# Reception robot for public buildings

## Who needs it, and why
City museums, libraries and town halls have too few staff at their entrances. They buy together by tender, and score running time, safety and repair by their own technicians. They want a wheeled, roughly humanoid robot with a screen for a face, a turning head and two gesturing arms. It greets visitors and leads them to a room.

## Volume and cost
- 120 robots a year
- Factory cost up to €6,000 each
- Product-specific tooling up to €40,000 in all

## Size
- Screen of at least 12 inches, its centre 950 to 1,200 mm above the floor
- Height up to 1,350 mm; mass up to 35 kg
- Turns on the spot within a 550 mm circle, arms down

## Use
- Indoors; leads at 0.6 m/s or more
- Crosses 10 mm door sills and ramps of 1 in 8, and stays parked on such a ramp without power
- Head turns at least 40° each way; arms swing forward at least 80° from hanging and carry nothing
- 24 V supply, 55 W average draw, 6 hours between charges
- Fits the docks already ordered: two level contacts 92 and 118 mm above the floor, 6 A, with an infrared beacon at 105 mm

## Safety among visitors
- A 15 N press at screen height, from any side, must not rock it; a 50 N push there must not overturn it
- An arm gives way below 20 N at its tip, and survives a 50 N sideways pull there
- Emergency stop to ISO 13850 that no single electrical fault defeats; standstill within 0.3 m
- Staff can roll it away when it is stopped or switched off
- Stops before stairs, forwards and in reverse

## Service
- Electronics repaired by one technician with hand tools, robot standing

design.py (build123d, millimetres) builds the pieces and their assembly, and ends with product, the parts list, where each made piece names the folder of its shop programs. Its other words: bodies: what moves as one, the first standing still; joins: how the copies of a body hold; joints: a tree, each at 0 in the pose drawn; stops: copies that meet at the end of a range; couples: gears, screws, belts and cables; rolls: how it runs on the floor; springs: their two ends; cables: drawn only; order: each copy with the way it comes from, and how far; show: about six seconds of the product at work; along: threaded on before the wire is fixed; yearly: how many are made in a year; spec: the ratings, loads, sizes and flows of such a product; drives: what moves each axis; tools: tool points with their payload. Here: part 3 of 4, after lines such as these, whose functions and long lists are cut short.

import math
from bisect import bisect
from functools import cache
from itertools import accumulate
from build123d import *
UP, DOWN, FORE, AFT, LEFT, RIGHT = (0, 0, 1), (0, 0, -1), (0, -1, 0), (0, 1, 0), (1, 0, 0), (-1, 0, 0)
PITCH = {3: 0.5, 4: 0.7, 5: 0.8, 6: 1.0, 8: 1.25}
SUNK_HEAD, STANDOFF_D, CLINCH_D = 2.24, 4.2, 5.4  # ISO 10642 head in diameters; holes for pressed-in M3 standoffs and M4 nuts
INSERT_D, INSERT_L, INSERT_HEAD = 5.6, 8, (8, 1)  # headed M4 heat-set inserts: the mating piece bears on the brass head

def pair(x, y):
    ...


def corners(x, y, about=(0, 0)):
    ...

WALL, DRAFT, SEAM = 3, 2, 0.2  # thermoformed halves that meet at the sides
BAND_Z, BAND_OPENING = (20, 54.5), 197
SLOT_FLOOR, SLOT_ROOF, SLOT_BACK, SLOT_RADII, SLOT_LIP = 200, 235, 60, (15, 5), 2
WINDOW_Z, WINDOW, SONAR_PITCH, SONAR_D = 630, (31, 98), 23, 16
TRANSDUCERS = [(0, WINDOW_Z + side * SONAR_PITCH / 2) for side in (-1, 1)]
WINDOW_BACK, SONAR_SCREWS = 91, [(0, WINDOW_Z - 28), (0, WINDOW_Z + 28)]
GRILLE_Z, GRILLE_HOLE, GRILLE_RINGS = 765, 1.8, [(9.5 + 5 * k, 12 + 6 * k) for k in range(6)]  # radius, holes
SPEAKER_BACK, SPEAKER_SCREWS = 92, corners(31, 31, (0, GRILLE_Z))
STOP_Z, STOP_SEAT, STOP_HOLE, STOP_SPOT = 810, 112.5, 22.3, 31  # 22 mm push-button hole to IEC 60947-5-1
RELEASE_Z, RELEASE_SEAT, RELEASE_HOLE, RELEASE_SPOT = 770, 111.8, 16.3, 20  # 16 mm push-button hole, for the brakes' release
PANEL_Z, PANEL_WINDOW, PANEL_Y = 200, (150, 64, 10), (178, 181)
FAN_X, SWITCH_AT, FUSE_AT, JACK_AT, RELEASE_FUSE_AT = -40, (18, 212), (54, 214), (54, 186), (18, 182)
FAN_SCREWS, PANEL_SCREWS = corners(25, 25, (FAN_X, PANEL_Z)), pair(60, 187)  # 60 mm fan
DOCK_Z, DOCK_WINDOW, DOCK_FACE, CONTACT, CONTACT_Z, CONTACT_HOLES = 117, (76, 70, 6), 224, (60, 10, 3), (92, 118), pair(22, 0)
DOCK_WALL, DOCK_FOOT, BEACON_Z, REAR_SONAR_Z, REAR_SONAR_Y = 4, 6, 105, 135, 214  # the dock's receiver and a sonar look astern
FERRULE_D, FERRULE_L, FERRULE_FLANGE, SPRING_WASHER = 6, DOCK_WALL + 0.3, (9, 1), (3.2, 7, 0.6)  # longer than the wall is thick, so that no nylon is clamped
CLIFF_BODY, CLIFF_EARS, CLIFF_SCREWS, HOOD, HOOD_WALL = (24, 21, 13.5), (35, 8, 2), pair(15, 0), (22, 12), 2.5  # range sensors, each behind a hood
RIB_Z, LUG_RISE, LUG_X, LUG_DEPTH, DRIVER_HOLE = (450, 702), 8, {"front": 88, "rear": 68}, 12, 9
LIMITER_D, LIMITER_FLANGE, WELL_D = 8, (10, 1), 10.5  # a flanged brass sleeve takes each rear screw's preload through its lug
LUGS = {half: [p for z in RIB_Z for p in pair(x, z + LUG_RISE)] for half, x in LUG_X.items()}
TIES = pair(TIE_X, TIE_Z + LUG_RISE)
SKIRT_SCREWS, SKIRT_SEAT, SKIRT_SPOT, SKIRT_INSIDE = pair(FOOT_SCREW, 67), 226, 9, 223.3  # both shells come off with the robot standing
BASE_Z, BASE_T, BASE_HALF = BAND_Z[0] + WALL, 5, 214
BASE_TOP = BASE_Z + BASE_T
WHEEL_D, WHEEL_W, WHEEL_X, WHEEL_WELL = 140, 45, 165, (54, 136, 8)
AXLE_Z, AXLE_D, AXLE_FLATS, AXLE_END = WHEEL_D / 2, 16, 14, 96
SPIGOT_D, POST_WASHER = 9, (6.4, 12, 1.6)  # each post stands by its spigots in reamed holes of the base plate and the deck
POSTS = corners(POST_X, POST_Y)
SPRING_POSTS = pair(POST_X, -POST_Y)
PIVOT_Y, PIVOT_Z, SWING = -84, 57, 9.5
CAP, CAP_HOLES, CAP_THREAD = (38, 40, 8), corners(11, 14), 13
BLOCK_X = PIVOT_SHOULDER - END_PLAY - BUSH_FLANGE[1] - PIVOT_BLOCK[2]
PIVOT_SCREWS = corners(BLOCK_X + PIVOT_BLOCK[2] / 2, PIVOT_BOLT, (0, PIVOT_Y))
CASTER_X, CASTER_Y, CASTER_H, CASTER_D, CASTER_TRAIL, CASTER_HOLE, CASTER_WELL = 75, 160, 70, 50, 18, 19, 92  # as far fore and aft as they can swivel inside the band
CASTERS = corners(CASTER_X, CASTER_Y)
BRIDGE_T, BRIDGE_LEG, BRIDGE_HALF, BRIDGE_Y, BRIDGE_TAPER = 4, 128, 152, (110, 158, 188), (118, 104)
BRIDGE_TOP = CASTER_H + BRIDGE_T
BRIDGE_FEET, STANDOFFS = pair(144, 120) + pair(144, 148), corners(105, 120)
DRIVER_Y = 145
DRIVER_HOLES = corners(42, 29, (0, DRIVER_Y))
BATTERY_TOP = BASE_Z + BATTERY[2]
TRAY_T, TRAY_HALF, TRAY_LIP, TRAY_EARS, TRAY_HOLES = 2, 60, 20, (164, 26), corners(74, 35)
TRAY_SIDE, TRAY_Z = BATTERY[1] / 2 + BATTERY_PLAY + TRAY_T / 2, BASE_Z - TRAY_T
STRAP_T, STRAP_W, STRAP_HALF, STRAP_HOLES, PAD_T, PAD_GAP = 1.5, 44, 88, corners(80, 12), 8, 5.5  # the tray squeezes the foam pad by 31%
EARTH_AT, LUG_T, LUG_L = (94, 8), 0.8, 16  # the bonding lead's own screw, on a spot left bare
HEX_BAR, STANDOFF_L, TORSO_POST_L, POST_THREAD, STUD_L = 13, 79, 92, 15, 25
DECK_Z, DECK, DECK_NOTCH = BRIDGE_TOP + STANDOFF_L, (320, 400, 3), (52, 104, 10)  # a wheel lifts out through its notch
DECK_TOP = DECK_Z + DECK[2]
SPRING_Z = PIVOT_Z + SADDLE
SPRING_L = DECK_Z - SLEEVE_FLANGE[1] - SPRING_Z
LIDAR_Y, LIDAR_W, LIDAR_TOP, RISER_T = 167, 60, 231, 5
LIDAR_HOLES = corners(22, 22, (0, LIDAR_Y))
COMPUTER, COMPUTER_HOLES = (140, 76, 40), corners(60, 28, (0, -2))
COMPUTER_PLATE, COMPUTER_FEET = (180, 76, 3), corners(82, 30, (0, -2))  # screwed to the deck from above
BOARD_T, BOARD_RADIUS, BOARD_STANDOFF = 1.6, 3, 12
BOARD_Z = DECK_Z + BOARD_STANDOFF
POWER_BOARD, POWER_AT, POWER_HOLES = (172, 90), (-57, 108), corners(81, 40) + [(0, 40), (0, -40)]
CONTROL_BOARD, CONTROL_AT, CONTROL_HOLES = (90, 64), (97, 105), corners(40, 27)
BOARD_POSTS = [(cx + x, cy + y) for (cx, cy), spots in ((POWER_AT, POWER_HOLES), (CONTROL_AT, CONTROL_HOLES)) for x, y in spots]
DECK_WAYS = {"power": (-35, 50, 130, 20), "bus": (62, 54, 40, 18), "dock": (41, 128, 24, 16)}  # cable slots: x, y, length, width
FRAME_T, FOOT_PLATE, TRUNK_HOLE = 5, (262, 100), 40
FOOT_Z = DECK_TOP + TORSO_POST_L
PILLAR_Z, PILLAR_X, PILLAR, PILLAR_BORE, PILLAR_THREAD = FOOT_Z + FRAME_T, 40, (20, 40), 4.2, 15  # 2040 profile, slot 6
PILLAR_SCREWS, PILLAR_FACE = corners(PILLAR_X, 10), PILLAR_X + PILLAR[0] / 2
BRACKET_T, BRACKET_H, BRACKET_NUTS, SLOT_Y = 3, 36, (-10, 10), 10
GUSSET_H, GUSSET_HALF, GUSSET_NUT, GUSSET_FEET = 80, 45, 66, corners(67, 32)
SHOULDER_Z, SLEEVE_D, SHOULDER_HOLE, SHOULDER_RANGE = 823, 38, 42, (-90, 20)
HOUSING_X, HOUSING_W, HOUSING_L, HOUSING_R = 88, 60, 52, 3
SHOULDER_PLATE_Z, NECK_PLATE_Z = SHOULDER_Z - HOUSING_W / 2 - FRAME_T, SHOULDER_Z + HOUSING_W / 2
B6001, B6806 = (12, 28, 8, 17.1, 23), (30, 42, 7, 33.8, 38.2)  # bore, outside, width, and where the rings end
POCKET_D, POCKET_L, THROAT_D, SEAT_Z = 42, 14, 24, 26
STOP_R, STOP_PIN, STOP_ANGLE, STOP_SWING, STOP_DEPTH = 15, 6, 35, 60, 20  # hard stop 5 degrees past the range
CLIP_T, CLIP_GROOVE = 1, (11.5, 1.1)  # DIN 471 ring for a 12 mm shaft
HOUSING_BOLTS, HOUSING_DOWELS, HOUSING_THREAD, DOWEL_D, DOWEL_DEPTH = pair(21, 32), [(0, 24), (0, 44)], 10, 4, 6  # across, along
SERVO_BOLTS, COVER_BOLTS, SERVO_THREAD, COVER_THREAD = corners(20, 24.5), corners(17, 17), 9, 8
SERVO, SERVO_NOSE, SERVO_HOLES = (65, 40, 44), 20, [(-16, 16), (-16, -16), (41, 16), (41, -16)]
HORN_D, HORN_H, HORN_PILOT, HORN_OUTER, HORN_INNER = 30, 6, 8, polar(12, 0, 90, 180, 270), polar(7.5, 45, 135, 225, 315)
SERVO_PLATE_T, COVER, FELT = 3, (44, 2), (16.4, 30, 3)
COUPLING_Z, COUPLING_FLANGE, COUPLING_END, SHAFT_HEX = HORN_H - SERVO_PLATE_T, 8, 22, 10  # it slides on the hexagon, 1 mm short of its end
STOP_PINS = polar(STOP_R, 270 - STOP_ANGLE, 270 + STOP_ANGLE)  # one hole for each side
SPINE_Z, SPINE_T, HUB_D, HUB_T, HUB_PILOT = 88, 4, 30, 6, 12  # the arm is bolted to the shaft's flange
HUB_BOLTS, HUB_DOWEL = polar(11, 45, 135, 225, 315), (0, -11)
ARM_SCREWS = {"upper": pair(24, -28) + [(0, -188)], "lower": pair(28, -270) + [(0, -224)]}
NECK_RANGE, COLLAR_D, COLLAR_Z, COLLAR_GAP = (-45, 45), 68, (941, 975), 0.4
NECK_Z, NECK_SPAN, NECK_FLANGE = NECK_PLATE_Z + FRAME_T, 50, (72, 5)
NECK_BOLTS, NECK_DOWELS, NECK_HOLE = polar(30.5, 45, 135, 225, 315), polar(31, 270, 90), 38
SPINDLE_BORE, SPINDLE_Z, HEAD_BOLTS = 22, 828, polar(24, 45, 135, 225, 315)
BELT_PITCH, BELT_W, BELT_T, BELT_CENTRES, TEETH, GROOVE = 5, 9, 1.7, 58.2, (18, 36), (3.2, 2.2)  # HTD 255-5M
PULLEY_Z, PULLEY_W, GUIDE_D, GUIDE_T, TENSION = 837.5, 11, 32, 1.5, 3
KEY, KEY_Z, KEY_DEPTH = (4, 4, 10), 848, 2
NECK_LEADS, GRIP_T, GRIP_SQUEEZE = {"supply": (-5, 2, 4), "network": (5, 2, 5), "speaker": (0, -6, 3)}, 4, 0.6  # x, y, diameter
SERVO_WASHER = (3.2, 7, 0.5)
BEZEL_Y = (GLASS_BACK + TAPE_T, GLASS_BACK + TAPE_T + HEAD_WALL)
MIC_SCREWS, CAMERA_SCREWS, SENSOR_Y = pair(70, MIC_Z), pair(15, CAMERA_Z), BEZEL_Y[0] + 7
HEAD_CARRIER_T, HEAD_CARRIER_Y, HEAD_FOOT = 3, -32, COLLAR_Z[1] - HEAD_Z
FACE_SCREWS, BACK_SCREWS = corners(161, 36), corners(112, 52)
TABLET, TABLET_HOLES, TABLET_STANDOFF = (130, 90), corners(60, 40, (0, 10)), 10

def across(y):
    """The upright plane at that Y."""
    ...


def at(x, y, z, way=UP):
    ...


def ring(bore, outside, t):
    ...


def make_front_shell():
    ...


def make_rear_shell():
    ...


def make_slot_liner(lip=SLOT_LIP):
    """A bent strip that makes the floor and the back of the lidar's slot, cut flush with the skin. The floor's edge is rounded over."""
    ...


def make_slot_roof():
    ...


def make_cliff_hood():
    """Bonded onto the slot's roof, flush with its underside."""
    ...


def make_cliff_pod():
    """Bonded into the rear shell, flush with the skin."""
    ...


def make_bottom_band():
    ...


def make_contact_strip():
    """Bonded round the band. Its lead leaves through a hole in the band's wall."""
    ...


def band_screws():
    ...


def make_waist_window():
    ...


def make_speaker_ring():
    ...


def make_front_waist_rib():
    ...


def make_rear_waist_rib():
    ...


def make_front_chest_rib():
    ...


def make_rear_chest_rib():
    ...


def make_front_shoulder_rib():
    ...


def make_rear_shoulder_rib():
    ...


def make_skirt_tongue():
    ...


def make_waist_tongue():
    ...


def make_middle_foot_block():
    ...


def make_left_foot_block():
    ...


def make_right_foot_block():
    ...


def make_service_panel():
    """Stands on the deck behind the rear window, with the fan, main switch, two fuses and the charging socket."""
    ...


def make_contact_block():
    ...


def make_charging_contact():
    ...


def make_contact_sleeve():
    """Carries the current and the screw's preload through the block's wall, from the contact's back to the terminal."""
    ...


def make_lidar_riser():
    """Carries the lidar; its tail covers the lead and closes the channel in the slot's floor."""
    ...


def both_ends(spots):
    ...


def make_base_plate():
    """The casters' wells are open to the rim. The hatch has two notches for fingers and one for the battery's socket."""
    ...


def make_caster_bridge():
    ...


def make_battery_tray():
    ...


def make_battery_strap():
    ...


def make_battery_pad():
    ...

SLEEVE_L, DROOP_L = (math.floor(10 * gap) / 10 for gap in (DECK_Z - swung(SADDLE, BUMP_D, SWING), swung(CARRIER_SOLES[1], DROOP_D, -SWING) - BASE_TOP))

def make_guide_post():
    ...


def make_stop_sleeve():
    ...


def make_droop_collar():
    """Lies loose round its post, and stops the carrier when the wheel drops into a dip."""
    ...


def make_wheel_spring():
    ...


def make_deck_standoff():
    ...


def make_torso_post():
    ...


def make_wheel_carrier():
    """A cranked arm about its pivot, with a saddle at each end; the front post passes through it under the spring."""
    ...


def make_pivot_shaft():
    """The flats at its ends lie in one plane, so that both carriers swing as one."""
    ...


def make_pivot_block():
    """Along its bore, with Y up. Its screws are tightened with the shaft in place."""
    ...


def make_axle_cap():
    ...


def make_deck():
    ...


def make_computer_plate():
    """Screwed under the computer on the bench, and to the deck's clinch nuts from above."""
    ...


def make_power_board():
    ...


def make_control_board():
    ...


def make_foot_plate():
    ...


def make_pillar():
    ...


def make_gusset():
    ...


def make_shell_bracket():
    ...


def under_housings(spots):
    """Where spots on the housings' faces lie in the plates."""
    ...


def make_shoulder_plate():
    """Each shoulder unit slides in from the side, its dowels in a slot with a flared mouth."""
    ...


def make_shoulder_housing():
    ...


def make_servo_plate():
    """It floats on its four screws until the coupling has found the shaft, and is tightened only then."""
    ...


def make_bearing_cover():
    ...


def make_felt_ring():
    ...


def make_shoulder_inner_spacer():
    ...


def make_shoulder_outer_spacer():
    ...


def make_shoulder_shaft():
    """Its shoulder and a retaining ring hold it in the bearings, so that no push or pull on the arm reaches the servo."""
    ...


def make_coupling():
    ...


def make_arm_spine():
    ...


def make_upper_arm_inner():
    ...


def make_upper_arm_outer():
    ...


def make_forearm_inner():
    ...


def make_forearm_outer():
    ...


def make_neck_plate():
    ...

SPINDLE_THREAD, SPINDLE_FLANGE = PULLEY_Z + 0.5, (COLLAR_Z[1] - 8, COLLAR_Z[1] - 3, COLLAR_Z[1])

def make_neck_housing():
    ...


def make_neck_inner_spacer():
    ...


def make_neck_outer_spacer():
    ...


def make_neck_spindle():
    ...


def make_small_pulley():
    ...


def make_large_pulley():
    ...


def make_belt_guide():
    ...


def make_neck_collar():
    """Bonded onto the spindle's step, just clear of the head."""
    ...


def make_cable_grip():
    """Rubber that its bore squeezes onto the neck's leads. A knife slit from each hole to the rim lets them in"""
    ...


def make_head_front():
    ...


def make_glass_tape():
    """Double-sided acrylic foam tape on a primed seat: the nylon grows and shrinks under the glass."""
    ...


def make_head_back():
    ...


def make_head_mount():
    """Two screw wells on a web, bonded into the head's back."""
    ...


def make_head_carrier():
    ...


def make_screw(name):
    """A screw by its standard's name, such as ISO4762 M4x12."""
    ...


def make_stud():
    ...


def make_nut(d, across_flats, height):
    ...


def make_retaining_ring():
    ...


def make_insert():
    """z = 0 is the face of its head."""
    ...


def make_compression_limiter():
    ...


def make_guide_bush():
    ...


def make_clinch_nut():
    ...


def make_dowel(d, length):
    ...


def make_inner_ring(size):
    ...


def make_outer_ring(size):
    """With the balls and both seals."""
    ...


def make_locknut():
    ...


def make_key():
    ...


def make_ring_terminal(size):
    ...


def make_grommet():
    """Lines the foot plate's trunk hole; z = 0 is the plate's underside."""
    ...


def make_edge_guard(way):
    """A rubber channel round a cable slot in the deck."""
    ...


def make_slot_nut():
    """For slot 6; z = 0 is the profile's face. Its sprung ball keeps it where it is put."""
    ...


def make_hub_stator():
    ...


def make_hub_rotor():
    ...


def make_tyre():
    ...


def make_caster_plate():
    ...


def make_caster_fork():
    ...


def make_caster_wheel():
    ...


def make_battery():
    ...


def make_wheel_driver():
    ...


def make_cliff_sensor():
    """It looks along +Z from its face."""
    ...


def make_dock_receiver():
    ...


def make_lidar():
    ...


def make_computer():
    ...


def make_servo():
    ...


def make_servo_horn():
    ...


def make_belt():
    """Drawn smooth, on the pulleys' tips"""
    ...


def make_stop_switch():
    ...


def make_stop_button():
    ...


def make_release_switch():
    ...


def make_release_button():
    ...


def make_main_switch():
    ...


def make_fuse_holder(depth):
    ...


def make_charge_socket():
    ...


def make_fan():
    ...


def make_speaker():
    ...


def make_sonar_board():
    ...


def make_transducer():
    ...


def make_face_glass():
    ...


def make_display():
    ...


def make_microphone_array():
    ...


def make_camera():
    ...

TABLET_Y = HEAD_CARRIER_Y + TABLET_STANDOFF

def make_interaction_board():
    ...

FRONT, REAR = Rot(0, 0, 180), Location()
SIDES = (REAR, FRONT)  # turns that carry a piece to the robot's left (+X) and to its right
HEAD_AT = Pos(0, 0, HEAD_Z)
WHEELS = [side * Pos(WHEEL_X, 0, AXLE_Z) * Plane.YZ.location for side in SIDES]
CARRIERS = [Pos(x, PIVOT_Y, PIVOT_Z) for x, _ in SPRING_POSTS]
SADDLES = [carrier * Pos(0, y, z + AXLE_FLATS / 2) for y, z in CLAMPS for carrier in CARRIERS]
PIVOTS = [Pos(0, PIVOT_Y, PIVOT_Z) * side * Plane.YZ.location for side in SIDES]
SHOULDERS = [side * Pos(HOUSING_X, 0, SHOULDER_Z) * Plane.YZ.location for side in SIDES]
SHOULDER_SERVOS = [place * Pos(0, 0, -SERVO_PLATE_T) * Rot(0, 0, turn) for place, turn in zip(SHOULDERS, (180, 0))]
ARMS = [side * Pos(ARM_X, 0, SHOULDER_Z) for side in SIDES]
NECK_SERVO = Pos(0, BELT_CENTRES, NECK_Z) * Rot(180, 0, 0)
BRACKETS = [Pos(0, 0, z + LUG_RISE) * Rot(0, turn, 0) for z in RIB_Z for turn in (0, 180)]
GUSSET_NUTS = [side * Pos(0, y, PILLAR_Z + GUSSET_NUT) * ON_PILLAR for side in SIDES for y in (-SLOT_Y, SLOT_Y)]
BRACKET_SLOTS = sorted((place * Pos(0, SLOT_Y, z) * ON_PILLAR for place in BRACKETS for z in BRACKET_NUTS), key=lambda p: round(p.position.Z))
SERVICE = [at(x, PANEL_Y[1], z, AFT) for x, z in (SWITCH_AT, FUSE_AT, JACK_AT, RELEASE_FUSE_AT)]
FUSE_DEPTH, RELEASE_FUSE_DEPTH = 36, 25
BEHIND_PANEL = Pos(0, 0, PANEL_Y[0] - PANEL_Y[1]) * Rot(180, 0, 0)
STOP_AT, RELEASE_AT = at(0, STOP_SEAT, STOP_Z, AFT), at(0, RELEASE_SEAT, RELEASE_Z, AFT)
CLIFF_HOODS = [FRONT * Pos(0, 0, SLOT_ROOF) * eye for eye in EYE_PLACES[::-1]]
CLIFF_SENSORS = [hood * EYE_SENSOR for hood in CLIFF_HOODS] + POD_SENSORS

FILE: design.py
DOCK_LEADS, DOCK_BACK = [(x, z) for (x, _), z in zip(CONTACT_HOLES, CONTACT_Z[::-1])], DOCK_FACE - FERRULE_L - FERRULE_FLANGE[1]  # plus, minus
CONTACT_SCREWS = DOCK_LEADS + [(-x, z) for x, z in DOCK_LEADS]
BEACON_AT = at(0, DOCK_FACE, BEACON_Z, AFT)
REAR_SONAR = Pos(0, REAR_SONAR_Y, REAR_SONAR_Z) * Rot(0, 90, 0) * Pos(0, -WINDOW_BACK, -WINDOW_Z)
GRIPS = (SHOULDER_PLATE_Z + (FRAME_T - GRIP_T) / 2, SPINDLE_FLANGE[2] + HEAD_CARRIER_T - 1 - GRIP_T)

# Screws in metal, the studs and the neck's locknut go in with medium thread locker
SCREWS = {"Caster screw": "ISO7380 M4x8", "Bridge screw": "ISO7380 M4x8", "Post screw": "ISO7380 M6x12", "Standoff screw": "ISO7380 M6x16",
          "Axle screw": "ISO4762 M5x20", "Pivot screw": "ISO7380 M5x16", "Strap screw": "ISO7380 M4x6", "Driver screw": "ISO7380 M4x8", "Contact block screw": "ISO7380 M4x10",
          "Contact screw": "ISO10642 M3x16", "Lidar screw": "ISO7380 M3x16", "Computer screw": "ISO10642 M3x8", "Computer plate screw": "ISO7380 M4x10", "Board screw": "ISO7380 M3x8",
          "Panel screw": "TAPPING 3.5x13", "Fan screw": "TAPPING 3.5x22", "Foot screw": "ISO4762 M6x16", "Pillar screw": "ISO4762 M5x16",
          "Slot screw": "ISO7380 M4x8", "Bracket screw": "ISO7380 M4x12", "Gusset screw": "ISO7380 M5x8", "Housing screw": "ISO7380 M5x12", "Servo plate screw": "ISO4762 M4x10",
          "Shoulder servo screw": "ISO10642 M3x8", "Coupling screw": "ISO7380 M3x12", "Hub screw": "ISO7380 M4x10", "Cover screw": "ISO7380 M3x8",
          "Arm screw": "TAPPING 2.9x16", "Neck screw": "ISO4762 M4x10", "Neck servo screw": "ISO7380 M3x10", "Pulley screw": "ISO4762 M3x20",
          "Head screw": "ISO4762 M4x10", "Face screw": "ISO7380 M4x8", "Head back screw": "ISO7380 M4x10", "Interaction board screw": "ISO7380 M3x8",
          "Sensor screw": "TAPPING 2.2x6.5", "Speaker screw": "TAPPING 2.9x9.5", "Front shell screw": "ISO7380 M4x10", "Rear shell screw": "ISO7380 M4x20",
          "Band screw": "ISO10642 M4x16", "Earth screw": "ISO7380 M4x6", "Tray screw": "ISO7380 M4x6", "Skirt screw": "ISO7380 M4x10"}


def level(spots, z, way=UP, within=(REAR,)):
    """Places at spots on a level face, in each of the given frames."""
    return [frame * at(x, y, z, way) for frame in within for x, y in spots]


def facing(spots, y, way=AFT, within=(REAR,)):
    """Places at spots (x, z) on an upright face, in each of the given frames."""
    return [frame * at(x, y, z, way) for frame in within for x, z in spots]


def copies(piece, places):
    return [place * piece for place in places]


def screws(name, places):
    return copies(make_screw(SCREWS[name]), places)


def stacked(frames, *heights):
    return [frame * Pos(0, 0, z) for frame in frames for z in heights]


if __name__ == "__main__":
    halves, sonars = (FRONT, REAR), (FRONT, REAR_SONAR)
    shell_inserts = facing(LUGS["front"], -BRACKET_T / 2) + facing(TIES, 0) + level(band_screws(), BASE_TOP, DOWN) + facing(SKIRT_SCREWS, SKIRT_INSIDE, AFT, halves)
    rear_lugs = facing(LUGS["rear"], BRACKET_T / 2) + facing(TIES, 0)
    contact_washers = facing(DOCK_LEADS, DOCK_BACK - LUG_T, FORE) + facing(CONTACT_SCREWS[2:], DOCK_BACK, FORE)
    cliff_screws = level(CLIFF_SCREWS, -CLIFF_EARS[2], DOWN, CLIFF_SENSORS)
    shoulder_bearings = stacked(SHOULDERS, SEAT_Z, HOUSING_L - B6001[2])
    neck_bearings = stacked([REAR], NECK_Z, NECK_Z + NECK_SPAN - B6806[2])
    casters = [Pos(x, y) for x, y in CASTERS]
    assembly = Compound(children=[
        Pos(0, 0, BASE_Z) * make_base_plate(),  # Base plate-1
        *copies(make_caster_bridge(), (REAR, FRONT)),  # Caster bridge
        *copies(make_caster_plate(), casters),  # Caster plate
        *copies(make_caster_fork(), casters),  # Caster fork
        *copies(make_caster_wheel(), [c * at(0, CASTER_TRAIL, CASTER_D / 2, LEFT) for c in casters]),  # Caster wheel
        *screws("Caster screw", level(corners(CASTER_HOLE, CASTER_HOLE), CASTER_H - 2.5, DOWN, casters)),  # Caster screw
        *screws("Bridge screw", level(both_ends(BRIDGE_FEET), BASE_TOP + BRIDGE_T)),  # Bridge screw
        Pos(*EARTH_AT, BASE_TOP) * make_ring_terminal(4),  # Ring terminal-1
        *screws("Earth screw", level([EARTH_AT], BASE_TOP + LUG_T)),  # Earth screw
        *copies(make_deck_standoff(), level(STANDOFFS, BRIDGE_TOP)),  # Deck standoff
        *screws("Standoff screw", level(STANDOFFS, CASTER_H, DOWN) + level(STANDOFFS, DECK_TOP)),  # Standoff screw
        *copies(make_guide_post(), level(POSTS, BASE_TOP)),  # Guide post
        *copies(ring(*POST_WASHER), level(POSTS, BASE_Z, DOWN)),  # Post washer
        *screws("Post screw", level(POSTS, BASE_Z - POST_WASHER[2], DOWN)),  # Post screw
        *copies(make_droop_collar(), level(SPRING_POSTS, BASE_TOP)),  # Droop collar
        PIVOTS[0] * make_pivot_shaft(),  # Pivot shaft-1
        *copies(make_pivot_block(), stacked(PIVOTS, BLOCK_X)),  # Pivot block
        *copies(make_guide_bush(), stacked(PIVOTS, BLOCK_X)),  # Guide bush
        *screws("Pivot screw", level(PIVOT_SCREWS, BASE_Z, DOWN)),  # Pivot screw
        *copies(make_wheel_carrier(), CARRIERS),  # Wheel carrier
        *copies(make_hub_stator(), WHEELS),  # Hub motor stator
        *copies(make_hub_rotor(), WHEELS),  # Hub motor rotor
        *copies(make_tyre(), WHEELS),  # Tyre
        *copies(make_axle_cap(), SADDLES),  # Axle cap
        *screws("Axle screw", level(CAP_HOLES, CAP[2], UP, SADDLES)),  # Axle screw
        *copies(make_wheel_spring(), level(SPRING_POSTS, SPRING_Z)),  # Wheel spring
        *copies(make_stop_sleeve(), level(SPRING_POSTS, DECK_Z - SLEEVE_L)),  # Stop sleeve
        make_battery_tray(),  # Battery tray-1
        *screws("Tray screw", level(TRAY_HOLES, TRAY_Z, DOWN)),  # Tray screw
        Pos(0, 0, BASE_Z) * make_battery(),  # Battery-1
        Pos(0, 0, BATTERY_TOP + PAD_GAP - PAD_T) * make_battery_pad(),  # Battery pad-1
        make_battery_strap(),  # Battery strap-1
        *screws("Strap screw", level(STRAP_HOLES, BASE_TOP + STRAP_T)),  # Strap screw
        Pos(0, -DRIVER_Y, BRIDGE_TOP) * make_wheel_driver(),  # Wheel driver-1
        *screws("Driver screw", level(DRIVER_HOLES, BRIDGE_TOP + 3, UP, [FRONT])),  # Driver screw
        make_contact_block(),  # Contact block-1
        *copies(make_charging_contact(), [Pos(0, DOCK_FACE, z) * Rot(-90, 0, 0) for z in CONTACT_Z]),  # Charging contact
        *screws("Contact screw", facing(CONTACT_SCREWS, DOCK_FACE + CONTACT[2])),  # Contact screw
        *copies(make_contact_sleeve(), facing(CONTACT_SCREWS, DOCK_FACE, FORE)),  # Contact sleeve
        *copies(make_ring_terminal(3), [Plane((x, DOCK_BACK, z), (0, 0, x), FORE).location for x, z in DOCK_LEADS]),  # Dock terminal
        *copies(ring(*SPRING_WASHER), contact_washers),  # Contact washer
        *copies(make_nut(3, 5.5, 2.4), stacked(contact_washers, SPRING_WASHER[2])),  # Contact nut
        BEACON_AT * make_dock_receiver(),  # Dock receiver-1
        BEACON_AT * at(0, 0, -DOCK_WALL, DOWN) * make_nut(8, 13, 4),  # Dock receiver nut-1
        *screws("Contact block screw", level(DRIVER_HOLES[:2], BRIDGE_TOP + DOCK_FOOT)),  # Contact block screw
        Pos(0, 0, DECK_Z) * make_deck(),  # Deck-1
        make_edge_guard("power"),  # Power edge guard-1
        make_edge_guard("bus"),  # Bus edge guard-1
        make_edge_guard("dock"),  # Dock edge guard-1
        *copies(ring(3, STANDOFF_D, BOARD_STANDOFF), level(BOARD_POSTS, DECK_Z)),  # Board standoff
        Pos(*POWER_AT, BOARD_Z) * make_power_board(),  # Power board-1
        Pos(*CONTROL_AT, BOARD_Z) * make_control_board(),  # Control board-1
        *screws("Board screw", level(BOARD_POSTS, BOARD_Z + BOARD_T)),  # Board screw
        FRONT * make_lidar_riser(),  # Lidar riser-1
        FRONT * Pos(0, LIDAR_Y, DECK_TOP + RISER_T) * make_lidar(),  # Lidar-1
        *screws("Lidar screw", level(LIDAR_HOLES, DECK_Z, DOWN, [FRONT])),  # Lidar screw
        Pos(0, 0, DECK_TOP) * make_computer_plate(),  # Computer plate-1
        *screws("Computer plate screw", level(COMPUTER_FEET, DECK_TOP + COMPUTER_PLATE[2])),  # Computer plate screw
        Pos(0, 0, DECK_TOP + COMPUTER_PLATE[2]) * make_computer(),  # Navigation computer-1
        *screws("Computer screw", level(COMPUTER_HOLES, DECK_TOP, DOWN)),  # Computer screw
        make_service_panel(),  # Service panel-1
        *screws("Panel screw", level(PANEL_SCREWS, DECK_Z, DOWN)),  # Panel screw
        Pos(FAN_X, PANEL_Y[0] - 6, PANEL_Z) * Rot(90, 0, 0) * make_fan(),  # Fan-1
        *screws("Fan screw", facing(FAN_SCREWS, PANEL_Y[0] - 21, FORE)),  # Fan screw
        SERVICE[0] * make_main_switch(),  # Main switch-1
        SERVICE[0] * BEHIND_PANEL * make_nut(20, 24, 3),  # Main switch nut-1
        SERVICE[1] * make_fuse_holder(FUSE_DEPTH),  # Fuse holder-1
        SERVICE[3] * make_fuse_holder(RELEASE_FUSE_DEPTH),  # Release fuse holder-1
        *copies(BEHIND_PANEL * make_nut(12, 15, 3), SERVICE[1::2]),  # Fuse holder nut
        SERVICE[2] * make_charge_socket(),  # Charging socket-1
        SERVICE[2] * BEHIND_PANEL * make_nut(8, 13, 4),  # Charging socket nut-1
        *copies(make_stud(), level(POSTS, DECK_Z + (DECK[2] + STUD_L) / 2)),  # Stud
        *copies(make_torso_post(), level(POSTS, DECK_TOP)),  # Torso post
        Pos(0, 0, FOOT_Z) * make_foot_plate(),  # Foot plate-1
        *screws("Foot screw", level(POSTS, PILLAR_Z)),  # Foot screw
        *copies(make_pillar(), [Pos(x, y, PILLAR_Z) for x, y in pair(PILLAR_X, 0)]),  # Pillar
        *screws("Pillar screw", level(PILLAR_SCREWS, FOOT_Z, DOWN) + level(PILLAR_SCREWS, SHOULDER_PLATE_Z + FRAME_T)),  # Pillar screw
        *copies(make_slot_nut(), GUSSET_NUTS + BRACKET_SLOTS),  # Slot nut
        *screws("Slot screw", stacked(GUSSET_NUTS, BRACKET_T)),  # Slot screw
        *screws("Bracket screw", stacked(BRACKET_SLOTS, BRACKET_T)),  # Bracket screw
        *copies(make_gusset(), stacked(SIDES, PILLAR_Z)),  # Gusset
        *screws("Gusset screw", level(GUSSET_FEET, PILLAR_Z + BRACKET_T)),  # Gusset screw
        *copies(make_shell_bracket(), BRACKETS),  # Shell bracket
        *copies(make_clinch_nut(), facing(LUGS["rear"], -BRACKET_T / 2, FORE) + facing(BACK_SCREWS, HEAD_CARRIER_Y, FORE, [HEAD_AT]) + level(COMPUTER_FEET, DECK_Z, DOWN)),  # Clinch nut
        Pos(0, 0, SHOULDER_PLATE_Z) * make_shoulder_plate(),  # Shoulder plate-1
        Pos(0, 0, FOOT_Z) * make_grommet(),  # Grommet-1
        *copies(make_cable_grip(), stacked([REAR], *GRIPS)),  # Cable grip
        *copies(make_dowel(DOWEL_D, 10), level(under_housings(HOUSING_DOWELS), SHOULDER_PLATE_Z + FRAME_T + DOWEL_DEPTH, DOWN) + level(NECK_DOWELS[1:], NECK_PLATE_Z)),  # Dowel
        *copies(make_dowel(DOWEL_D, 10), level([HUB_DOWEL], SPINE_Z - HUB_T, UP, SHOULDERS)),  # Hub dowel
        *copies(make_shoulder_housing(), SHOULDERS),  # Shoulder housing
        *screws("Housing screw", level(under_housings(HOUSING_BOLTS), SHOULDER_PLATE_Z, DOWN) + level(under_housings(HOUSING_BOLTS), NECK_Z)),  # Housing screw
        *copies(make_outer_ring(B6001), shoulder_bearings),  # Shoulder bearing outer ring
        *copies(make_inner_ring(B6001), shoulder_bearings),  # Shoulder bearing inner ring
        *copies(make_shoulder_outer_spacer(), stacked(SHOULDERS, SEAT_Z + B6001[2])),  # Shoulder outer spacer
        *copies(make_shoulder_inner_spacer(), stacked(SHOULDERS, SEAT_Z + B6001[2])),  # Shoulder inner spacer
        *copies(make_bearing_cover(), stacked(SHOULDERS, HOUSING_L)),  # Bearing cover
        *screws("Cover screw", level(COVER_BOLTS, HOUSING_L + COVER[1], UP, SHOULDERS)),  # Cover screw
        *copies(make_felt_ring(), stacked(SHOULDERS, HOUSING_L + COVER[1])),  # Felt ring
        *copies(make_servo_plate(), SHOULDER_SERVOS),  # Servo plate
        *screws("Servo plate screw", level(SERVO_BOLTS, -SERVO_PLATE_T, DOWN, SHOULDERS)),  # Servo plate screw
        *copies(make_servo(), SHOULDER_SERVOS + [NECK_SERVO]),  # Servo
        *copies(make_servo_horn(), SHOULDER_SERVOS + [NECK_SERVO]),  # Servo horn
        *screws("Shoulder servo screw", level(SERVO_HOLES, SERVO_PLATE_T, UP, SHOULDER_SERVOS)),  # Shoulder servo screw
        *copies(make_coupling(), SHOULDERS),  # Coupling
        *screws("Coupling screw", level(HORN_OUTER, COUPLING_Z + COUPLING_FLANGE, UP, SHOULDERS)),  # Coupling screw
        *copies(make_dowel(STOP_PIN, 16), [place * Pos(*pin, COUPLING_Z) for place, pin in zip(SHOULDERS, STOP_PINS[::-1])]),  # Shoulder stop pin
        *copies(make_shoulder_shaft(), SHOULDERS),  # Shoulder shaft
        *copies(make_retaining_ring(), stacked(SHOULDERS, SEAT_Z - CLIP_T)),  # Retaining ring
        *copies(make_arm_spine(), stacked(SHOULDERS, SPINE_Z)),  # Arm spine
        *screws("Hub screw", level(HUB_BOLTS, SPINE_Z + SPINE_T, UP, SHOULDERS)),  # Hub screw
        *copies(make_upper_arm_inner(), ARMS),  # Upper arm inner
        *copies(make_upper_arm_outer(), ARMS),  # Upper arm outer
        *copies(make_forearm_inner(), ARMS),  # Forearm inner
        *copies(make_forearm_outer(), ARMS),  # Forearm outer
        *screws("Arm screw", [arm * at(-SPINE_T - 3, y, z, RIGHT) for arm in ARMS for y, z in ARM_SCREWS["upper"] + ARM_SCREWS["lower"]]),  # Arm screw
        Pos(0, 0, NECK_PLATE_Z) * make_neck_plate(),  # Neck plate-1
        Pos(*NECK_DOWELS[0], NECK_Z + NECK_FLANGE[1] - 14) * make_dowel(DOWEL_D, 14),  # Neck stop pin-1
        Pos(0, 0, NECK_Z) * make_neck_housing(),  # Neck housing-1
        *screws("Neck screw", level(NECK_BOLTS, NECK_Z + NECK_FLANGE[1])),  # Neck screw
        *copies(make_outer_ring(B6806), neck_bearings),  # Neck bearing outer ring
        *copies(make_inner_ring(B6806), neck_bearings),  # Neck bearing inner ring
        Pos(0, 0, NECK_Z + B6806[2]) * make_neck_outer_spacer(),  # Neck outer spacer-1
        Pos(0, 0, NECK_Z + B6806[2]) * make_neck_inner_spacer(),  # Neck inner spacer-1
        make_neck_spindle(),  # Neck spindle-1
        Pos(B6806[0] / 2 - KEY_DEPTH, 0, KEY_Z) * make_key(),  # Key-1
        Pos(0, 0, PULLEY_Z) * make_large_pulley(),  # Large pulley-1
        Pos(0, 0, PULLEY_Z - 7) * make_locknut(),  # Locknut-1
        *copies(ring(*SERVO_WASHER), level(SERVO_HOLES, FRAME_T, UP, [NECK_SERVO])),  # Neck servo washer
        *screws("Neck servo screw", level(SERVO_HOLES, FRAME_T + SERVO_WASHER[2], UP, [NECK_SERVO])),  # Neck servo screw
        Pos(0, BELT_CENTRES, PULLEY_Z) * make_small_pulley(),  # Small pulley-1
        Pos(0, 0, PULLEY_Z + (PULLEY_W - BELT_W) / 2) * make_belt(),  # Belt-1
        Pos(0, BELT_CENTRES, PULLEY_Z - GUIDE_T) * make_belt_guide(),  # Belt guide-1
        *screws("Pulley screw", level(HORN_INNER, PULLEY_Z - GUIDE_T, DOWN, [Pos(0, BELT_CENTRES)])),  # Pulley screw
        make_neck_collar(),  # Neck collar-1
        HEAD_AT * make_head_carrier(),  # Head carrier-1
        *screws("Head screw", level(HEAD_BOLTS, COLLAR_Z[1] + HEAD_CARRIER_T)),  # Head screw
        *copies(ring(3, STANDOFF_D, TABLET_STANDOFF), facing(TABLET_HOLES, HEAD_CARRIER_Y, AFT, [HEAD_AT])),  # Head standoff
        HEAD_AT * make_interaction_board(),  # Interaction board-1
        *screws("Interaction board screw", facing(TABLET_HOLES, TABLET_Y + BOARD_T, AFT, [HEAD_AT])),  # Interaction board screw
        HEAD_AT * make_head_front(),  # Head front-1
        HEAD_AT * across(BEZEL_Y[0]).location * make_glass_tape(),  # Glass tape-1
        HEAD_AT * make_face_glass(),  # Face glass-1
        HEAD_AT * make_display(),  # Display-1
        HEAD_AT * make_microphone_array(),  # Microphone array-1
        HEAD_AT * make_camera(),  # Camera-1
        *screws("Sensor screw", facing(MIC_SCREWS + CAMERA_SCREWS, SENSOR_Y + BOARD_T, AFT, [HEAD_AT]) + facing(SONAR_SCREWS, WINDOW_BACK - BOARD_T, FORE, sonars) + cliff_screws),  # Sensor screw
        *copies(make_insert(), facing(FACE_SCREWS, HEAD_CARRIER_Y, AFT, [HEAD_AT]) + shell_inserts),  # Insert
        *screws("Face screw", facing(FACE_SCREWS, HEAD_CARRIER_Y + HEAD_CARRIER_T, AFT, [HEAD_AT])),  # Face screw
        HEAD_AT * make_head_back(),  # Head back-1
        *copies(make_head_mount(), [HEAD_AT * Rot(0, turn, 0) for turn in (0, 180)]),  # Head mount
        *screws("Head back screw", facing(BACK_SCREWS, HEAD_CARRIER_Y + HEAD_CARRIER_T + 4, AFT, [HEAD_AT])),  # Head back screw
        FRONT * make_front_shell(),  # Front shell-1
        FRONT * make_slot_liner(),  # Slot liner-1
        FRONT * Pos(0, 0, SLOT_ROOF) * make_slot_roof(),  # Slot roof-1
        *copies(make_cliff_hood(), CLIFF_HOODS),  # Cliff hood
        *copies(make_cliff_sensor(), CLIFF_SENSORS),  # Cliff sensor
        FRONT * make_waist_window(),  # Waist window-1
        *copies(make_sonar_board(), sonars),  # Ultrasonic board
        *copies(make_transducer(), facing(TRANSDUCERS, WINDOW_BACK, AFT, sonars)),  # Transducer
        FRONT * make_speaker_ring(),  # Speaker ring-1
        FRONT * Pos(0, SPEAKER_BACK, GRILLE_Z) * Rot(-90, 0, 0) * make_speaker(),  # Speaker-1
        *screws("Speaker screw", facing(SPEAKER_SCREWS, SPEAKER_BACK - 3, FORE, [FRONT])),  # Speaker screw
        FRONT * make_front_waist_rib(),  # Front waist rib-1
        FRONT * make_front_chest_rib(),  # Front chest rib-1
        FRONT * make_front_shoulder_rib(),  # Front shoulder rib-1
        *copies(make_skirt_tongue(), halves),  # Skirt tongue
        *copies(make_waist_tongue(), halves),  # Waist tongue
        *copies(make_middle_foot_block(), halves),  # Middle foot block
        *copies(make_left_foot_block(), halves),  # Left foot block
        *copies(make_right_foot_block(), halves),  # Right foot block
        *screws("Front shell screw", facing(LUGS["front"], BRACKET_T / 2)),  # Front shell screw
        make_rear_shell(),  # Rear shell-1
        make_rear_waist_rib(),  # Rear waist rib-1
        make_rear_chest_rib(),  # Rear chest rib-1
        make_rear_shoulder_rib(),  # Rear shoulder rib-1
        *copies(make_compression_limiter(), rear_lugs),  # Compression limiter
        make_cliff_pod(),  # Cliff pod-1
        STOP_AT * make_stop_switch(),  # Stop switch-1
        STOP_AT * make_stop_button(),  # Stop button-1
        STOP_AT * at(0, 0, -2.7, DOWN) * make_nut(22, 26, 4),  # Stop switch nut-1
        RELEASE_AT * make_release_switch(),  # Release switch-1
        RELEASE_AT * make_release_button(),  # Release button-1
        RELEASE_AT * at(0, 0, -WALL, DOWN) * make_nut(16, 19, 3),  # Release switch nut-1
        *screws("Rear shell screw", stacked(rear_lugs, LUG_DEPTH + LIMITER_FLANGE[1])),  # Rear shell screw
        *screws("Skirt screw", facing(SKIRT_SCREWS, SKIRT_SEAT, AFT, halves)),  # Skirt screw
        make_bottom_band(),  # Bottom band-1
        make_contact_strip(),  # Contact strip-1
        *screws("Band screw", level(band_screws(), BAND_Z[0], DOWN)),  # Band screw
    ])


# ---- The product

BLUE, BLACK, POWDER, ZINC, ANODISED = "#0612c4 paint", "black plastic", "dark grey paint", "zinc steel", "aluminium"
STEEL, FREE_STEEL, SHEET_STEEL, ALU, SHEET_ALU = "mild steel S235", "free-cutting steel 11SMnPb30", "steel DC01", "aluminium 6061-T6", "aluminium 5052-H32"
MADE = {
    ("ABS", BLUE): ["Front shell", "Rear shell", "Slot liner", "Slot roof", "Head back"],
    ("ABS", BLACK): ["Bottom band"],
    ("PA12", BLUE): ["Head front", "Neck collar", "Upper arm inner", "Upper arm outer", "Forearm inner", "Forearm outer"],
    ("PA12", "black paint"): ["Waist window", "Service panel", "Contact block", "Lidar riser", "Cliff hood", "Cliff pod"],
    ("PA12", "light grey plastic"): ["Head mount", "Speaker ring", "Front waist rib", "Rear waist rib", "Front chest rib", "Rear chest rib", "Front shoulder rib", "Rear shoulder rib",
                                     "Skirt tongue", "Waist tongue", "Middle foot block", "Left foot block", "Right foot block"],
    (STEEL, POWDER): ["Base plate", "Caster bridge", "Foot plate"],
    (STEEL, ZINC): ["Axle cap", "Bearing cover", "Belt guide"],
    (SHEET_STEEL, ZINC): ["Battery tray", "Battery strap", "Gusset", "Shell bracket"],
    (FREE_STEEL, ZINC): ["Deck standoff", "Torso post"],
    (FREE_STEEL, "blackened steel"): ["Coupling", "Shoulder inner spacer", "Shoulder outer spacer"],
    ("steel C45", "blackened steel"): ["Shoulder shaft"],
    ("hardened shaft steel", "steel"): ["Guide post", "Pivot shaft"],
    ("spring steel", "blackened steel"): ["Wheel spring"],
    (ALU, ANODISED): ["Wheel carrier", "Pivot block", "Shoulder housing", "Neck housing", "Neck spindle", "Neck inner spacer", "Neck outer spacer", "Large pulley", "Small pulley",
                      "Deck", "Shoulder plate", "Neck plate", "Servo plate", "Computer plate"],
    ("aluminium 7075-T6", ANODISED): ["Arm spine"],
    ("aluminium 6063-T6", ANODISED): ["Pillar"],
    (SHEET_ALU, ANODISED): ["Head carrier"],
    ("brass C260", "nickel"): ["Charging contact"],
    ("brass C360", "nickel"): ["Contact sleeve"],
    ("acetal (POM)", "white plastic"): ["Stop sleeve", "Droop collar"],
    ("felt", "grey felt"): ["Felt ring"],
    ("rubber EPDM", "black rubber"): ["Cable grip"],
    ("foam", "black foam"): ["Battery pad", "Glass tape"],
    ("FR4", "green plastic"): ["Power board", "Control board"],
}
HUB_MOTOR = "brushless hub motor 5.5 inch, 24 V 150 W, 3 N m rated and 8 peak, with Hall sensors, 1024-line encoder and spring-applied brake that slides at 1.9 N m and holds 2.2"
BUS_SERVO = "brushless RS-485 bus servo 24 V 25 W, 241:1 steel gears, 3 N m rated and 8 peak, 12-bit magnetic encoder"
CASTER, SONAR, STOP = "swivel caster 50 mm, 70 high, 40 kg", "ultrasonic distance sensor 40 kHz 5 V", "emergency stop switch 22 mm, latching, two normally closed contacts, 24 V 3 A"
RELEASE = "push-button switch 16 mm, momentary, one normally open contact, 36 V 3 A"
NECK_BEARING = "ball bearing 6806-2RS 30x42x7"


def threads(spots, d, start, end, male=False, pitch=None):
    return [{"male": male, "d": d, "pitch": pitch or PITCH[d], "from": [x, y, start], "to": [x, y, end]} for x, y in spots]


def unit(name, material, finish, grams, **more):
    return {"bought": name, "material": material, "finish": finish, "grams": grams, **more}


AXIS = [(0, 0)]
PIECES = {name: {"folder": name.lower().replace(" ", "_"), "material": material, "finish": finish} for (material, finish), names in MADE.items() for name in names}
PIECES |= {name: {"bought": size} for name, size in SCREWS.items()}

PIECES |= {name: {"bought": size} for name, size in {
    "Stud": "ROD M6x25", "Post washer": "ISO7089 M6", "Contact nut": "ISO4032 M3", "Charging socket": "JACK 5.5x2.1", "Charging socket nut": "ISO4035 M8x1", "Clinch nut": "CLINCH M4",
    "Dock receiver nut": "ISO4035 M8x1", "Hub dowel": "ISO2338 4x10",
    "Board standoff": "STANDOFF M3x12", "Head standoff": "STANDOFF M3x10", "Dowel": "ISO2338 4x10", "Neck servo washer": "ISO7089 M3",
    "Shoulder bearing outer ring": "BEARING 6001", "Shoulder bearing inner ring": "BEARING 6001"}.items()}
PIECES |= {
    "Hub motor stator": unit(HUB_MOTOR, "steel", "steel", 1520),
    "Hub motor rotor": unit(HUB_MOTOR, "aluminium", "black paint", 1010),
    "Tyre": unit(HUB_MOTOR, "rubber", "black rubber", 250),
    "Caster plate": unit(CASTER, "steel", ZINC, 80),
    "Caster fork": unit(CASTER, "steel", ZINC, 65),
    "Caster wheel": unit(CASTER, "TPU", "grey rubber", 45),
    "Guide bush": unit("PTFE-lined flanged plain bush 16x18x17", "bronze", "bronze", 9),
    "Insert": unit("headed heat-set insert M4x8, knurled, for a 5.6 hole", "brass", "brass", 1.1, threads=threads(AXIS, 4, 0, -INSERT_L)),
    "Compression limiter": unit("flanged compression limiter 5.5x8x12, knurled, heat-set", "brass", "brass", 3),
    "Contact washer": unit("conical spring washer DIN 6796 M3", "spring steel", ZINC, 0.15),  # drawn as it is when tightened flat
    "Battery": unit("lithium-ion battery pack 24 V 20 Ah of 28 cells 21700, 30 A and 45 A peak, with common-port protection board and thermistor", "PVC", "#2a5fa8 plastic", 2300),
    "Wheel driver": unit("dual brushless servo driver 24 V 2 x 15 A and 30 A peak, with a PWM brake output (pull-in, then hold) and terminals for two brakes, RS-485", "aluminium", "black paint", 260),
    "Cliff sensor": unit("infrared time-of-flight range sensor 0.2 to 8 m, 2 degree beam, 100 Hz, with switching output, 5 V 0.35 W", "PC", BLACK, 5),
    "Dock receiver": unit("infrared docking receiver 38 kHz in an M8 barrel, 5 V", "PC", BLACK, 2, threads=threads(AXIS, 8, 0, -11, True, 1)),
    "Lidar": unit("2D lidar 25 m, 12 V 3 W", "PC", BLACK, 180, threads=threads([(x, y - LIDAR_Y) for x, y in LIDAR_HOLES], 3, 0, 10)),
    "Navigation computer": unit("fanless navigation computer 12 V 15 W", "aluminium", "dark grey paint", 520, threads=threads(COMPUTER_HOLES, 3, 0, 7)),
    "Contact strip": unit("rubber safety contact edge 20 high and 10 deep, with an 8.2 kilohm end resistor, cut to length", "rubber EPDM", "black rubber", 190),
    "Fan": unit("fan 60x60x15, 12 V 1.2 W", "PBT", BLACK, 35),
    "Main switch": unit("round rocker switch 24 V 20 A", "PA6", BLACK, 9, threads=threads(AXIS, 20, 0, -12, True, 1)),
    "Main switch nut": unit("panel nut M20x1", "PA6", BLACK, 1, threads=threads(AXIS, 20, 0, 3, pitch=1)),
    "Fuse holder": unit("panel fuse holder 30 A with slow 30 A fuse 6.3x32", "PA6", BLACK, 9, threads=threads(AXIS, 12, 0, -11, True, 1)),
    "Release fuse holder": unit("panel fuse holder with 2 A fuse 5x20", "PA6", BLACK, 6, threads=threads(AXIS, 12, 0, -11, True, 1)),
    "Fuse holder nut": unit("panel nut M12x1", "PA6", BLACK, 1, threads=threads(AXIS, 12, 0, 3, pitch=1)),
    "Ring terminal": unit("crimp ring terminal M4 for 1.5 mm2", "copper", "tin", 1),
    "Dock terminal": unit("crimp ring terminal M3 for 1.5 mm2", "copper", "tin", 1),
    **{f"{way.capitalize()} edge guard": unit(f"rubber edge channel for 3 mm sheet, cut {2 * (length - width) + math.pi * width:.0f} long", "rubber EPDM", "black rubber", round(length / 30))
       for way, (_, _, length, width) in DECK_WAYS.items()},
    "Shoulder stop pin": unit("hardened dowel pin ISO 8734 6x16", "hardened steel", "steel", 3.5),
    "Neck stop pin": unit("hardened dowel pin ISO 8734 4x14", "hardened steel", "steel", 1.4),
    "Grommet": unit("open cable grommet for a 40 mm hole in 5 mm plate", "rubber EPDM", "black rubber", 4),
    "Slot nut": unit("T-slot nut M4 with spring ball, for slot 6", "steel", ZINC, 4, threads=threads(AXIS, 4, -0.3, -4.9)),
    "Servo": unit(BUS_SERVO, "aluminium", "black paint", 205, threads=threads(SERVO_HOLES, 3, 0, -7)),
    "Servo horn": unit(BUS_SERVO, "steel", "steel", 30, threads=threads(HORN_OUTER + HORN_INNER, 3, HORN_H, 0.1)),
    "Retaining ring": unit("circlip DIN 471 12x1", "spring steel", "blackened steel", 0.5, flexible=True),
    "Neck bearing outer ring": unit(NECK_BEARING, "steel", "steel", 16),
    "Neck bearing inner ring": unit(NECK_BEARING, "steel", "steel", 10),
    "Key": unit("parallel key DIN 6885 A 4x4x10", "steel", "steel", 1),
    "Locknut": unit("bearing locknut KM6 M30x1.5", "steel", "blackened steel", 40, threads=threads(AXIS, 30, 0, 7, pitch=1.5)),
    "Belt": unit("toothed belt HTD 255-5M-9", "rubber", "black rubber", 9),
    "Interaction board": unit("Android interaction board with audio amplifier and Wi-Fi, 12 V 10 W", "FR4", "green plastic", 150),
    "Face glass": unit("toughened black cover glass 2 mm with touch layer, cut to size", "glass", "#060608 plastic", 385),
    "Display": unit("13.3 inch LCD panel 1920x1080, 12 V 5 W", "glass", "#101014 plastic", 330),
    "Microphone array": unit("linear six-microphone array 5 V", "FR4", "black plastic", 14),
    "Camera": unit("USB camera module 8 MP 5 V", "FR4", "#2a2a30 plastic", 4),
    "Ultrasonic board": unit(SONAR, "FR4", BLACK, 7),
    "Transducer": unit(SONAR, "aluminium", "aluminium", 2),
    "Speaker": unit("3 inch speaker 8 ohm 10 W", "steel", "black paint", 190),
    "Stop switch": unit(STOP, "PA6", "yellow plastic", 30, threads=threads(AXIS, 22, 0, -13, True, 1)),
    "Stop button": unit(STOP, "PA6", "red plastic", 12),
    "Stop switch nut": unit("panel nut M22x1", "PA6", BLACK, 2, threads=threads(AXIS, 22, 0, 4, pitch=1)),
    "Release switch": unit(RELEASE, "PA6", BLACK, 8, threads=threads(AXIS, 16, 0, -11, True, 1)),
    "Release button": unit(RELEASE, "PA6", "grey plastic", 1),
    "Release switch nut": unit("panel nut M16x1", "PA6", BLACK, 1, threads=threads(AXIS, 16, 0, 3, pitch=1)),
}


def of(name, first=1, last=None):
    """Copies of a piece, by number."""
    return [f"{name}-{k}" for k in range(first, (last or first) + 1)]


def share(k, *names, each=1):
    """The k-th share of the copies of each piece."""
    return [copy for name in names for copy in of(name, k * each + 1, (k + 1) * each)]


def put(names, way=None, travel=40):
    step = {"put": [names] if isinstance(names, str) else names}
    return step | {"from": list(way), "travel": travel} if way else step


def group(name, *steps):
    return {"group": name, "steps": list(steps)}


HANDS = (("left", LEFT, RIGHT), ("right", RIGHT, LEFT))  # name, outward, inward
CASTER_NAMES = ("rear left", "rear right", "front right", "front left")
BODIES, JOINTS, JOINS, STOPS, SPRINGS, DRIVES = {"frame": ["Base plate-1"]}, [], [], [], [], []

BODIES["cradle"] = ["Pivot shaft-1"] + share(0, "Wheel carrier", "Hub motor stator", each=2) + of("Axle cap", 1, 4) + of("Axle screw", 1, 16)
JOINTS += [{"name": "suspension", "type": "hinge", "on": "frame", "moves": "cradle", "at": [0, PIVOT_Y, PIVOT_Z], "axis": LEFT, "range": [-SWING, SWING]}]

for k, (hand, outward, inward) in enumerate(HANDS):
    n, side = k + 1, outward[0]
    BODIES[f"{hand} wheel"] = share(k, "Hub motor rotor", "Tyre")
    # The servo's current is held to its rated torque in gestures: 9 N at the tip turns it back, and its encoder and the stop pin follow the arm
    BODIES[f"{hand} arm"] = (share(k, "Shoulder shaft", "Servo horn", "Coupling", "Shoulder stop pin", "Retaining ring", "Shoulder inner spacer", "Arm spine", "Hub dowel",
                                   "Upper arm inner", "Upper arm outer", "Forearm inner", "Forearm outer")
                             + share(k, "Shoulder bearing inner ring", each=2) + share(k, "Coupling screw", "Hub screw", each=4) + share(k, "Arm screw", each=6))
    JOINTS += [
        {"name": f"{hand} wheel", "type": "hinge", "on": "cradle", "moves": f"{hand} wheel", "at": [side * WHEEL_X, 0, AXLE_Z], "axis": LEFT},
        {"name": f"{hand} shoulder", "type": "hinge", "on": "frame", "moves": f"{hand} arm", "at": [side * (HOUSING_X + HOUSING_L), 0, SHOULDER_Z], "axis": LEFT, "range": SHOULDER_RANGE}]
    STOPS += [{"joint": "suspension", "at": -SWING, "between": [f"Wheel carrier-{n}", f"Droop collar-{n}"]},
              {"joint": "suspension", "at": SWING, "between": [f"Wheel carrier-{n}", f"Stop sleeve-{n}"]}]
    SPRINGS += [{"copy": f"Wheel spring-{n}", "from": ["cradle", [*SPRING_POSTS[k], SPRING_Z]], "to": ["frame", [*SPRING_POSTS[k], SPRING_Z + SPRING_L]]}]
    DRIVES += [{"joint": f"{hand} wheel", "by": share(k, "Hub motor stator", "Hub motor rotor"), "rated": 3, "peak": 8, "speed": 573, "brake": True},
               {"joint": f"{hand} shoulder", "by": share(k, "Servo", "Servo horn"), "rated": 3, "peak": 8, "speed": 60}]
    JOINS += [[f"Guide bush-{n}", f"Pivot block-{n}", "press"]]
    JOINS += [[dowel, f"Shoulder housing-{n}", "press"] for dowel in share(k, "Dowel", each=2)]
    JOINS += [[f"Shoulder stop pin-{n}", f"Coupling-{n}", "press"], [f"Felt ring-{n}", f"Bearing cover-{n}", "glue"],
              [f"Hub dowel-{n}", f"Shoulder shaft-{n}", "press"], [f"Retaining ring-{n}", f"Shoulder shaft-{n}", "snap"]]

for k, (name, (x, y)) in enumerate(zip(CASTER_NAMES, CASTERS)):
    BODIES[f"{name} fork"], BODIES[f"{name} caster"] = share(k, "Caster fork"), share(k, "Caster wheel")
    JOINTS += [{"name": f"{name} swivel", "type": "hinge", "on": "frame", "moves": f"{name} fork", "at": [x, y, CASTER_H - 10], "axis": UP},
               {"name": f"{name} caster", "type": "hinge", "on": f"{name} fork", "moves": f"{name} caster", "at": [x, y + CASTER_TRAIL, CASTER_D / 2], "axis": LEFT}]

BODIES["head"] = (share(0, "Neck spindle", "Neck inner spacer", "Key", "Large pulley", "Locknut", "Neck collar", "Head carrier", "Interaction board", "Head front", "Glass tape", "Face glass",
                        "Display", "Microphone array", "Camera", "Head back") + of("Head mount", 1, 2) + of("Neck bearing inner ring", 1, 2) + of("Clinch nut", 5, 8) + of("Cable grip", 2)
                  + share(0, "Head screw", "Head standoff", "Interaction board screw", "Sensor screw", "Insert", "Face screw", "Head back screw", each=4))
BODIES["neck drive"] = ["Servo horn-3", "Small pulley-1", "Belt guide-1"] + of("Pulley screw", 1, 4)
BODIES["stop button"], BODIES["release button"] = ["Stop button-1"], ["Release button-1"]
JOINTS += [{"name": "neck", "type": "hinge", "on": "frame", "moves": "head", "at": [0, 0, NECK_Z + NECK_SPAN], "axis": UP, "range": NECK_RANGE},
           {"name": "neck drive", "type": "hinge", "on": "frame", "moves": "neck drive", "at": [0, BELT_CENTRES, NECK_Z], "axis": UP},
           {"name": "stop", "type": "slide", "on": "frame", "moves": "stop button", "at": [0, STOP_SEAT, STOP_Z], "axis": FORE, "range": [0, 4], "holds_by": ["Stop button-1", "Stop switch-1"]},
           {"name": "release", "type": "slide", "on": "frame", "moves": "release button", "at": [0, RELEASE_SEAT, RELEASE_Z], "axis": FORE, "range": [0, 2]}]
DRIVES += [{"joint": "neck", "by": ["Servo-3", "Servo horn-3"], "rated": 5.5, "peak": 10, "speed": 60}]  # the peak is what the belt bears; the servo's current is limited to it

FEET = [share(k, "Middle foot block", "Left foot block", "Right foot block") for k in (0, 1)]
TONGUES = [share(k, "Skirt tongue", "Waist tongue") for k in (0, 1)]
FRONT_RIBS, REAR_RIBS = (share(0, *(f"{half} {level} rib" for level in ("waist", "chest", "shoulder"))) for half in ("Front", "Rear"))
# Ribs and tongues are bonded while a jig holds them; the foot blocks stay on the base plate
BONDED = {"Front shell-1": share(0, "Slot liner", "Slot roof", "Waist window", "Speaker ring") + FRONT_RIBS + TONGUES[0], "Rear shell-1": REAR_RIBS + TONGUES[1] + ["Cliff pod-1"],
          "Slot liner-1": ["Slot roof-1"], "Slot roof-1": of("Cliff hood", 1, 2), "Head back-1": of("Head mount", 1, 2), "Face glass-1": ["Glass tape-1", "Display-1"], "Battery strap-1": ["Battery pad-1"],
          "Head front-1": ["Glass tape-1"], "Neck spindle-1": ["Neck collar-1"], "Bottom band-1": ["Contact strip-1"]}
INSERTS = {host: of("Insert", 5 + 2 * i, 6 + 2 * i) for i, host in enumerate(FRONT_RIBS + FEET[0] + FEET[1])}
INSERTS |= {host: share(i, "Compression limiter", each=2) for i, host in enumerate(REAR_RIBS)}
SKIRT_INSERTS = [of("Insert", 23, 24), of("Insert", 25, 26)]  # front, rear
# The brass inserts and limiters are knurled and melted in, not pressed cold
PRESSED = {"Deck-1": of("Board standoff", 1, len(BOARD_POSTS)) + of("Clinch nut", 9, 12), "Head carrier-1": of("Head standoff", 1, 4) + of("Clinch nut", 5, 8), "Head front-1": of("Insert", 1, 4),
           "Shoulder plate-1": of("Cable grip", 1), "Neck plate-1": ["Dowel-5", "Neck stop pin-1"], "Neck spindle-1": of("Cable grip", 2),
           **INSERTS, **{feet[0]: INSERTS[feet[0]] + skirt for feet, skirt in zip(FEET, SKIRT_INSERTS)},
           **{f"Shell bracket-{i}": of("Clinch nut", i) for i in range(1, 5)}}
JOINS += [[copy, host, how] for how, table in (("glue", BONDED), ("press", PRESSED)) for host, guests in table.items() for copy in guests]


def bridge_steps(k):
    return [put(share(k, "Caster bridge")),
            *(put(share(i, "Caster plate", "Caster fork", "Caster wheel"), DOWN, 60) for i in (2 * k, 2 * k + 1)),
            put(share(k, "Caster screw", each=8), DOWN, 12), put(share(k, "Deck standoff", each=2), UP), put(share(k, "Standoff screw", each=2), DOWN, 20)]


def cradle_steps():
    pivots = [step for k, (hand, outward, _) in enumerate(HANDS)
              for step in (group(f"{hand} pivot", put(share(k, "Pivot block")), put(share(k, "Guide bush"), outward, 25)), put(f"@{hand} pivot", outward, 70))]
    return [put("Pivot shaft-1"), *pivots, put(of("Wheel carrier", 1, 2), DOWN), put(of("Axle cap", 1, 2), UP), put(of("Axle screw", 1, 8), UP, 20),
            *(put(share(k, "Hub motor stator", "Hub motor rotor", "Tyre"), UP, 60) for k in (0, 1)), put(of("Axle cap", 3, 4), UP), put(of("Axle screw", 9, 16), UP, 20)]


def cliff_steps(k):
    """A cliff sensor and its screws, from behind along its beam."""
    back = [round(-c, 4) for c in Plane(CLIFF_SENSORS[k]).z_dir]
    return [put(share(k, "Cliff sensor"), back, 20), put(share(k + 4, "Sensor screw", each=2), back, 20)]


def shoulder_steps(k, outward, inward):
    bearings = [share(2 * k + i, "Shoulder bearing outer ring", "Shoulder bearing inner ring") for i in (0, 1)]
    servo = group(f"shoulder servo {k + 1}", put(share(k, "Servo", "Servo horn")), put(share(k, "Servo plate"), outward), put(share(k, "Shoulder servo screw", each=4), outward, 15),
                  group(f"coupling {k + 1}", put(share(k, "Coupling")), put(share(k, "Shoulder stop pin"), outward, 30)), put(f"@coupling {k + 1}", outward),
                  put(share(k, "Coupling screw", each=4), outward, 30))
    return [put(share(k, "Shoulder housing")), put(share(k, "Dowel", each=2), DOWN, 15),
            put(bearings[0], outward), put(share(k, "Shoulder outer spacer", "Shoulder inner spacer"), outward), put(bearings[1], outward),
            put(share(k, "Bearing cover"), outward), put(share(k, "Cover screw", each=4), outward, 15), put(share(k, "Felt ring"), outward),
            group(f"arm {k + 1}", *arm_steps(k, outward, inward)), put(f"@arm {k + 1}", outward, 60), put(share(k, "Retaining ring"), inward),
            servo, put(f"@shoulder servo {k + 1}", inward), put(share(k, "Servo plate screw", each=4), inward, 60)]


def arm_steps(k, outward, inward):
    return [put(share(k, "Shoulder shaft")), put(share(k, "Hub dowel"), outward, 15), put(share(k, "Arm spine"), outward), put(share(k, "Hub screw", each=4), outward, 20),
            put(share(k, "Upper arm inner", "Forearm inner"), inward, 100),
            put(share(k, "Upper arm outer", "Forearm outer"), outward), put(share(k, "Arm screw", each=6), inward, 50)]


def sideways(name, first, last):
    """Steps for copies that lie on the left and on the right in turn."""
    return [put([f"{name}-{i}" for i in range(first + k, last + 1, 2)], way) for k, way in enumerate((LEFT, RIGHT))]


def with_inserts(hosts, side, way, travel, depth=15):
    """Steps for printed pieces whose inserts are melted in from that side first."""
    behind = {feet[0]: [put(skirt, out, 15)] for feet, skirt, out in zip(FEET, SKIRT_INSERTS, (FORE, AFT))}
    return [step for host in hosts for step in (group(host, put(host), put(INSERTS[host], side, depth), *behind.get(host, [])), put(f"@{host}", way, travel))]


ORDER = [
    put("Base plate-1"),
    group("rear casters", *bridge_steps(0)), put("@rear casters", UP, 80), group("front casters", *bridge_steps(1)), put("@front casters", UP, 80),
    put(of("Bridge screw", 1, 8), UP, 60), put("Ring terminal-1", UP, 60), put("Earth screw-1", UP, 60),
    put(of("Guide post", 1, 4), UP), put(of("Post washer", 1, 4), DOWN, 20), put(of("Post screw", 1, 4), DOWN, 20), put(of("Droop collar", 1, 2), UP, 140),
    group("cradle", *cradle_steps()), put("@cradle", UP, 180), put(of("Pivot screw", 1, 4), DOWN, 20),
    put(of("Wheel spring", 1, 2), UP, 100), put(of("Stop sleeve", 1, 2), UP, 100),
    group("strap", put("Battery strap-1"), put("Battery pad-1", DOWN, 100)), put("@strap", UP, 150),
    put(of("Strap screw", 1, 4), UP, 100), put("Wheel driver-1", UP, 100), put(of("Driver screw", 1, 4), UP),
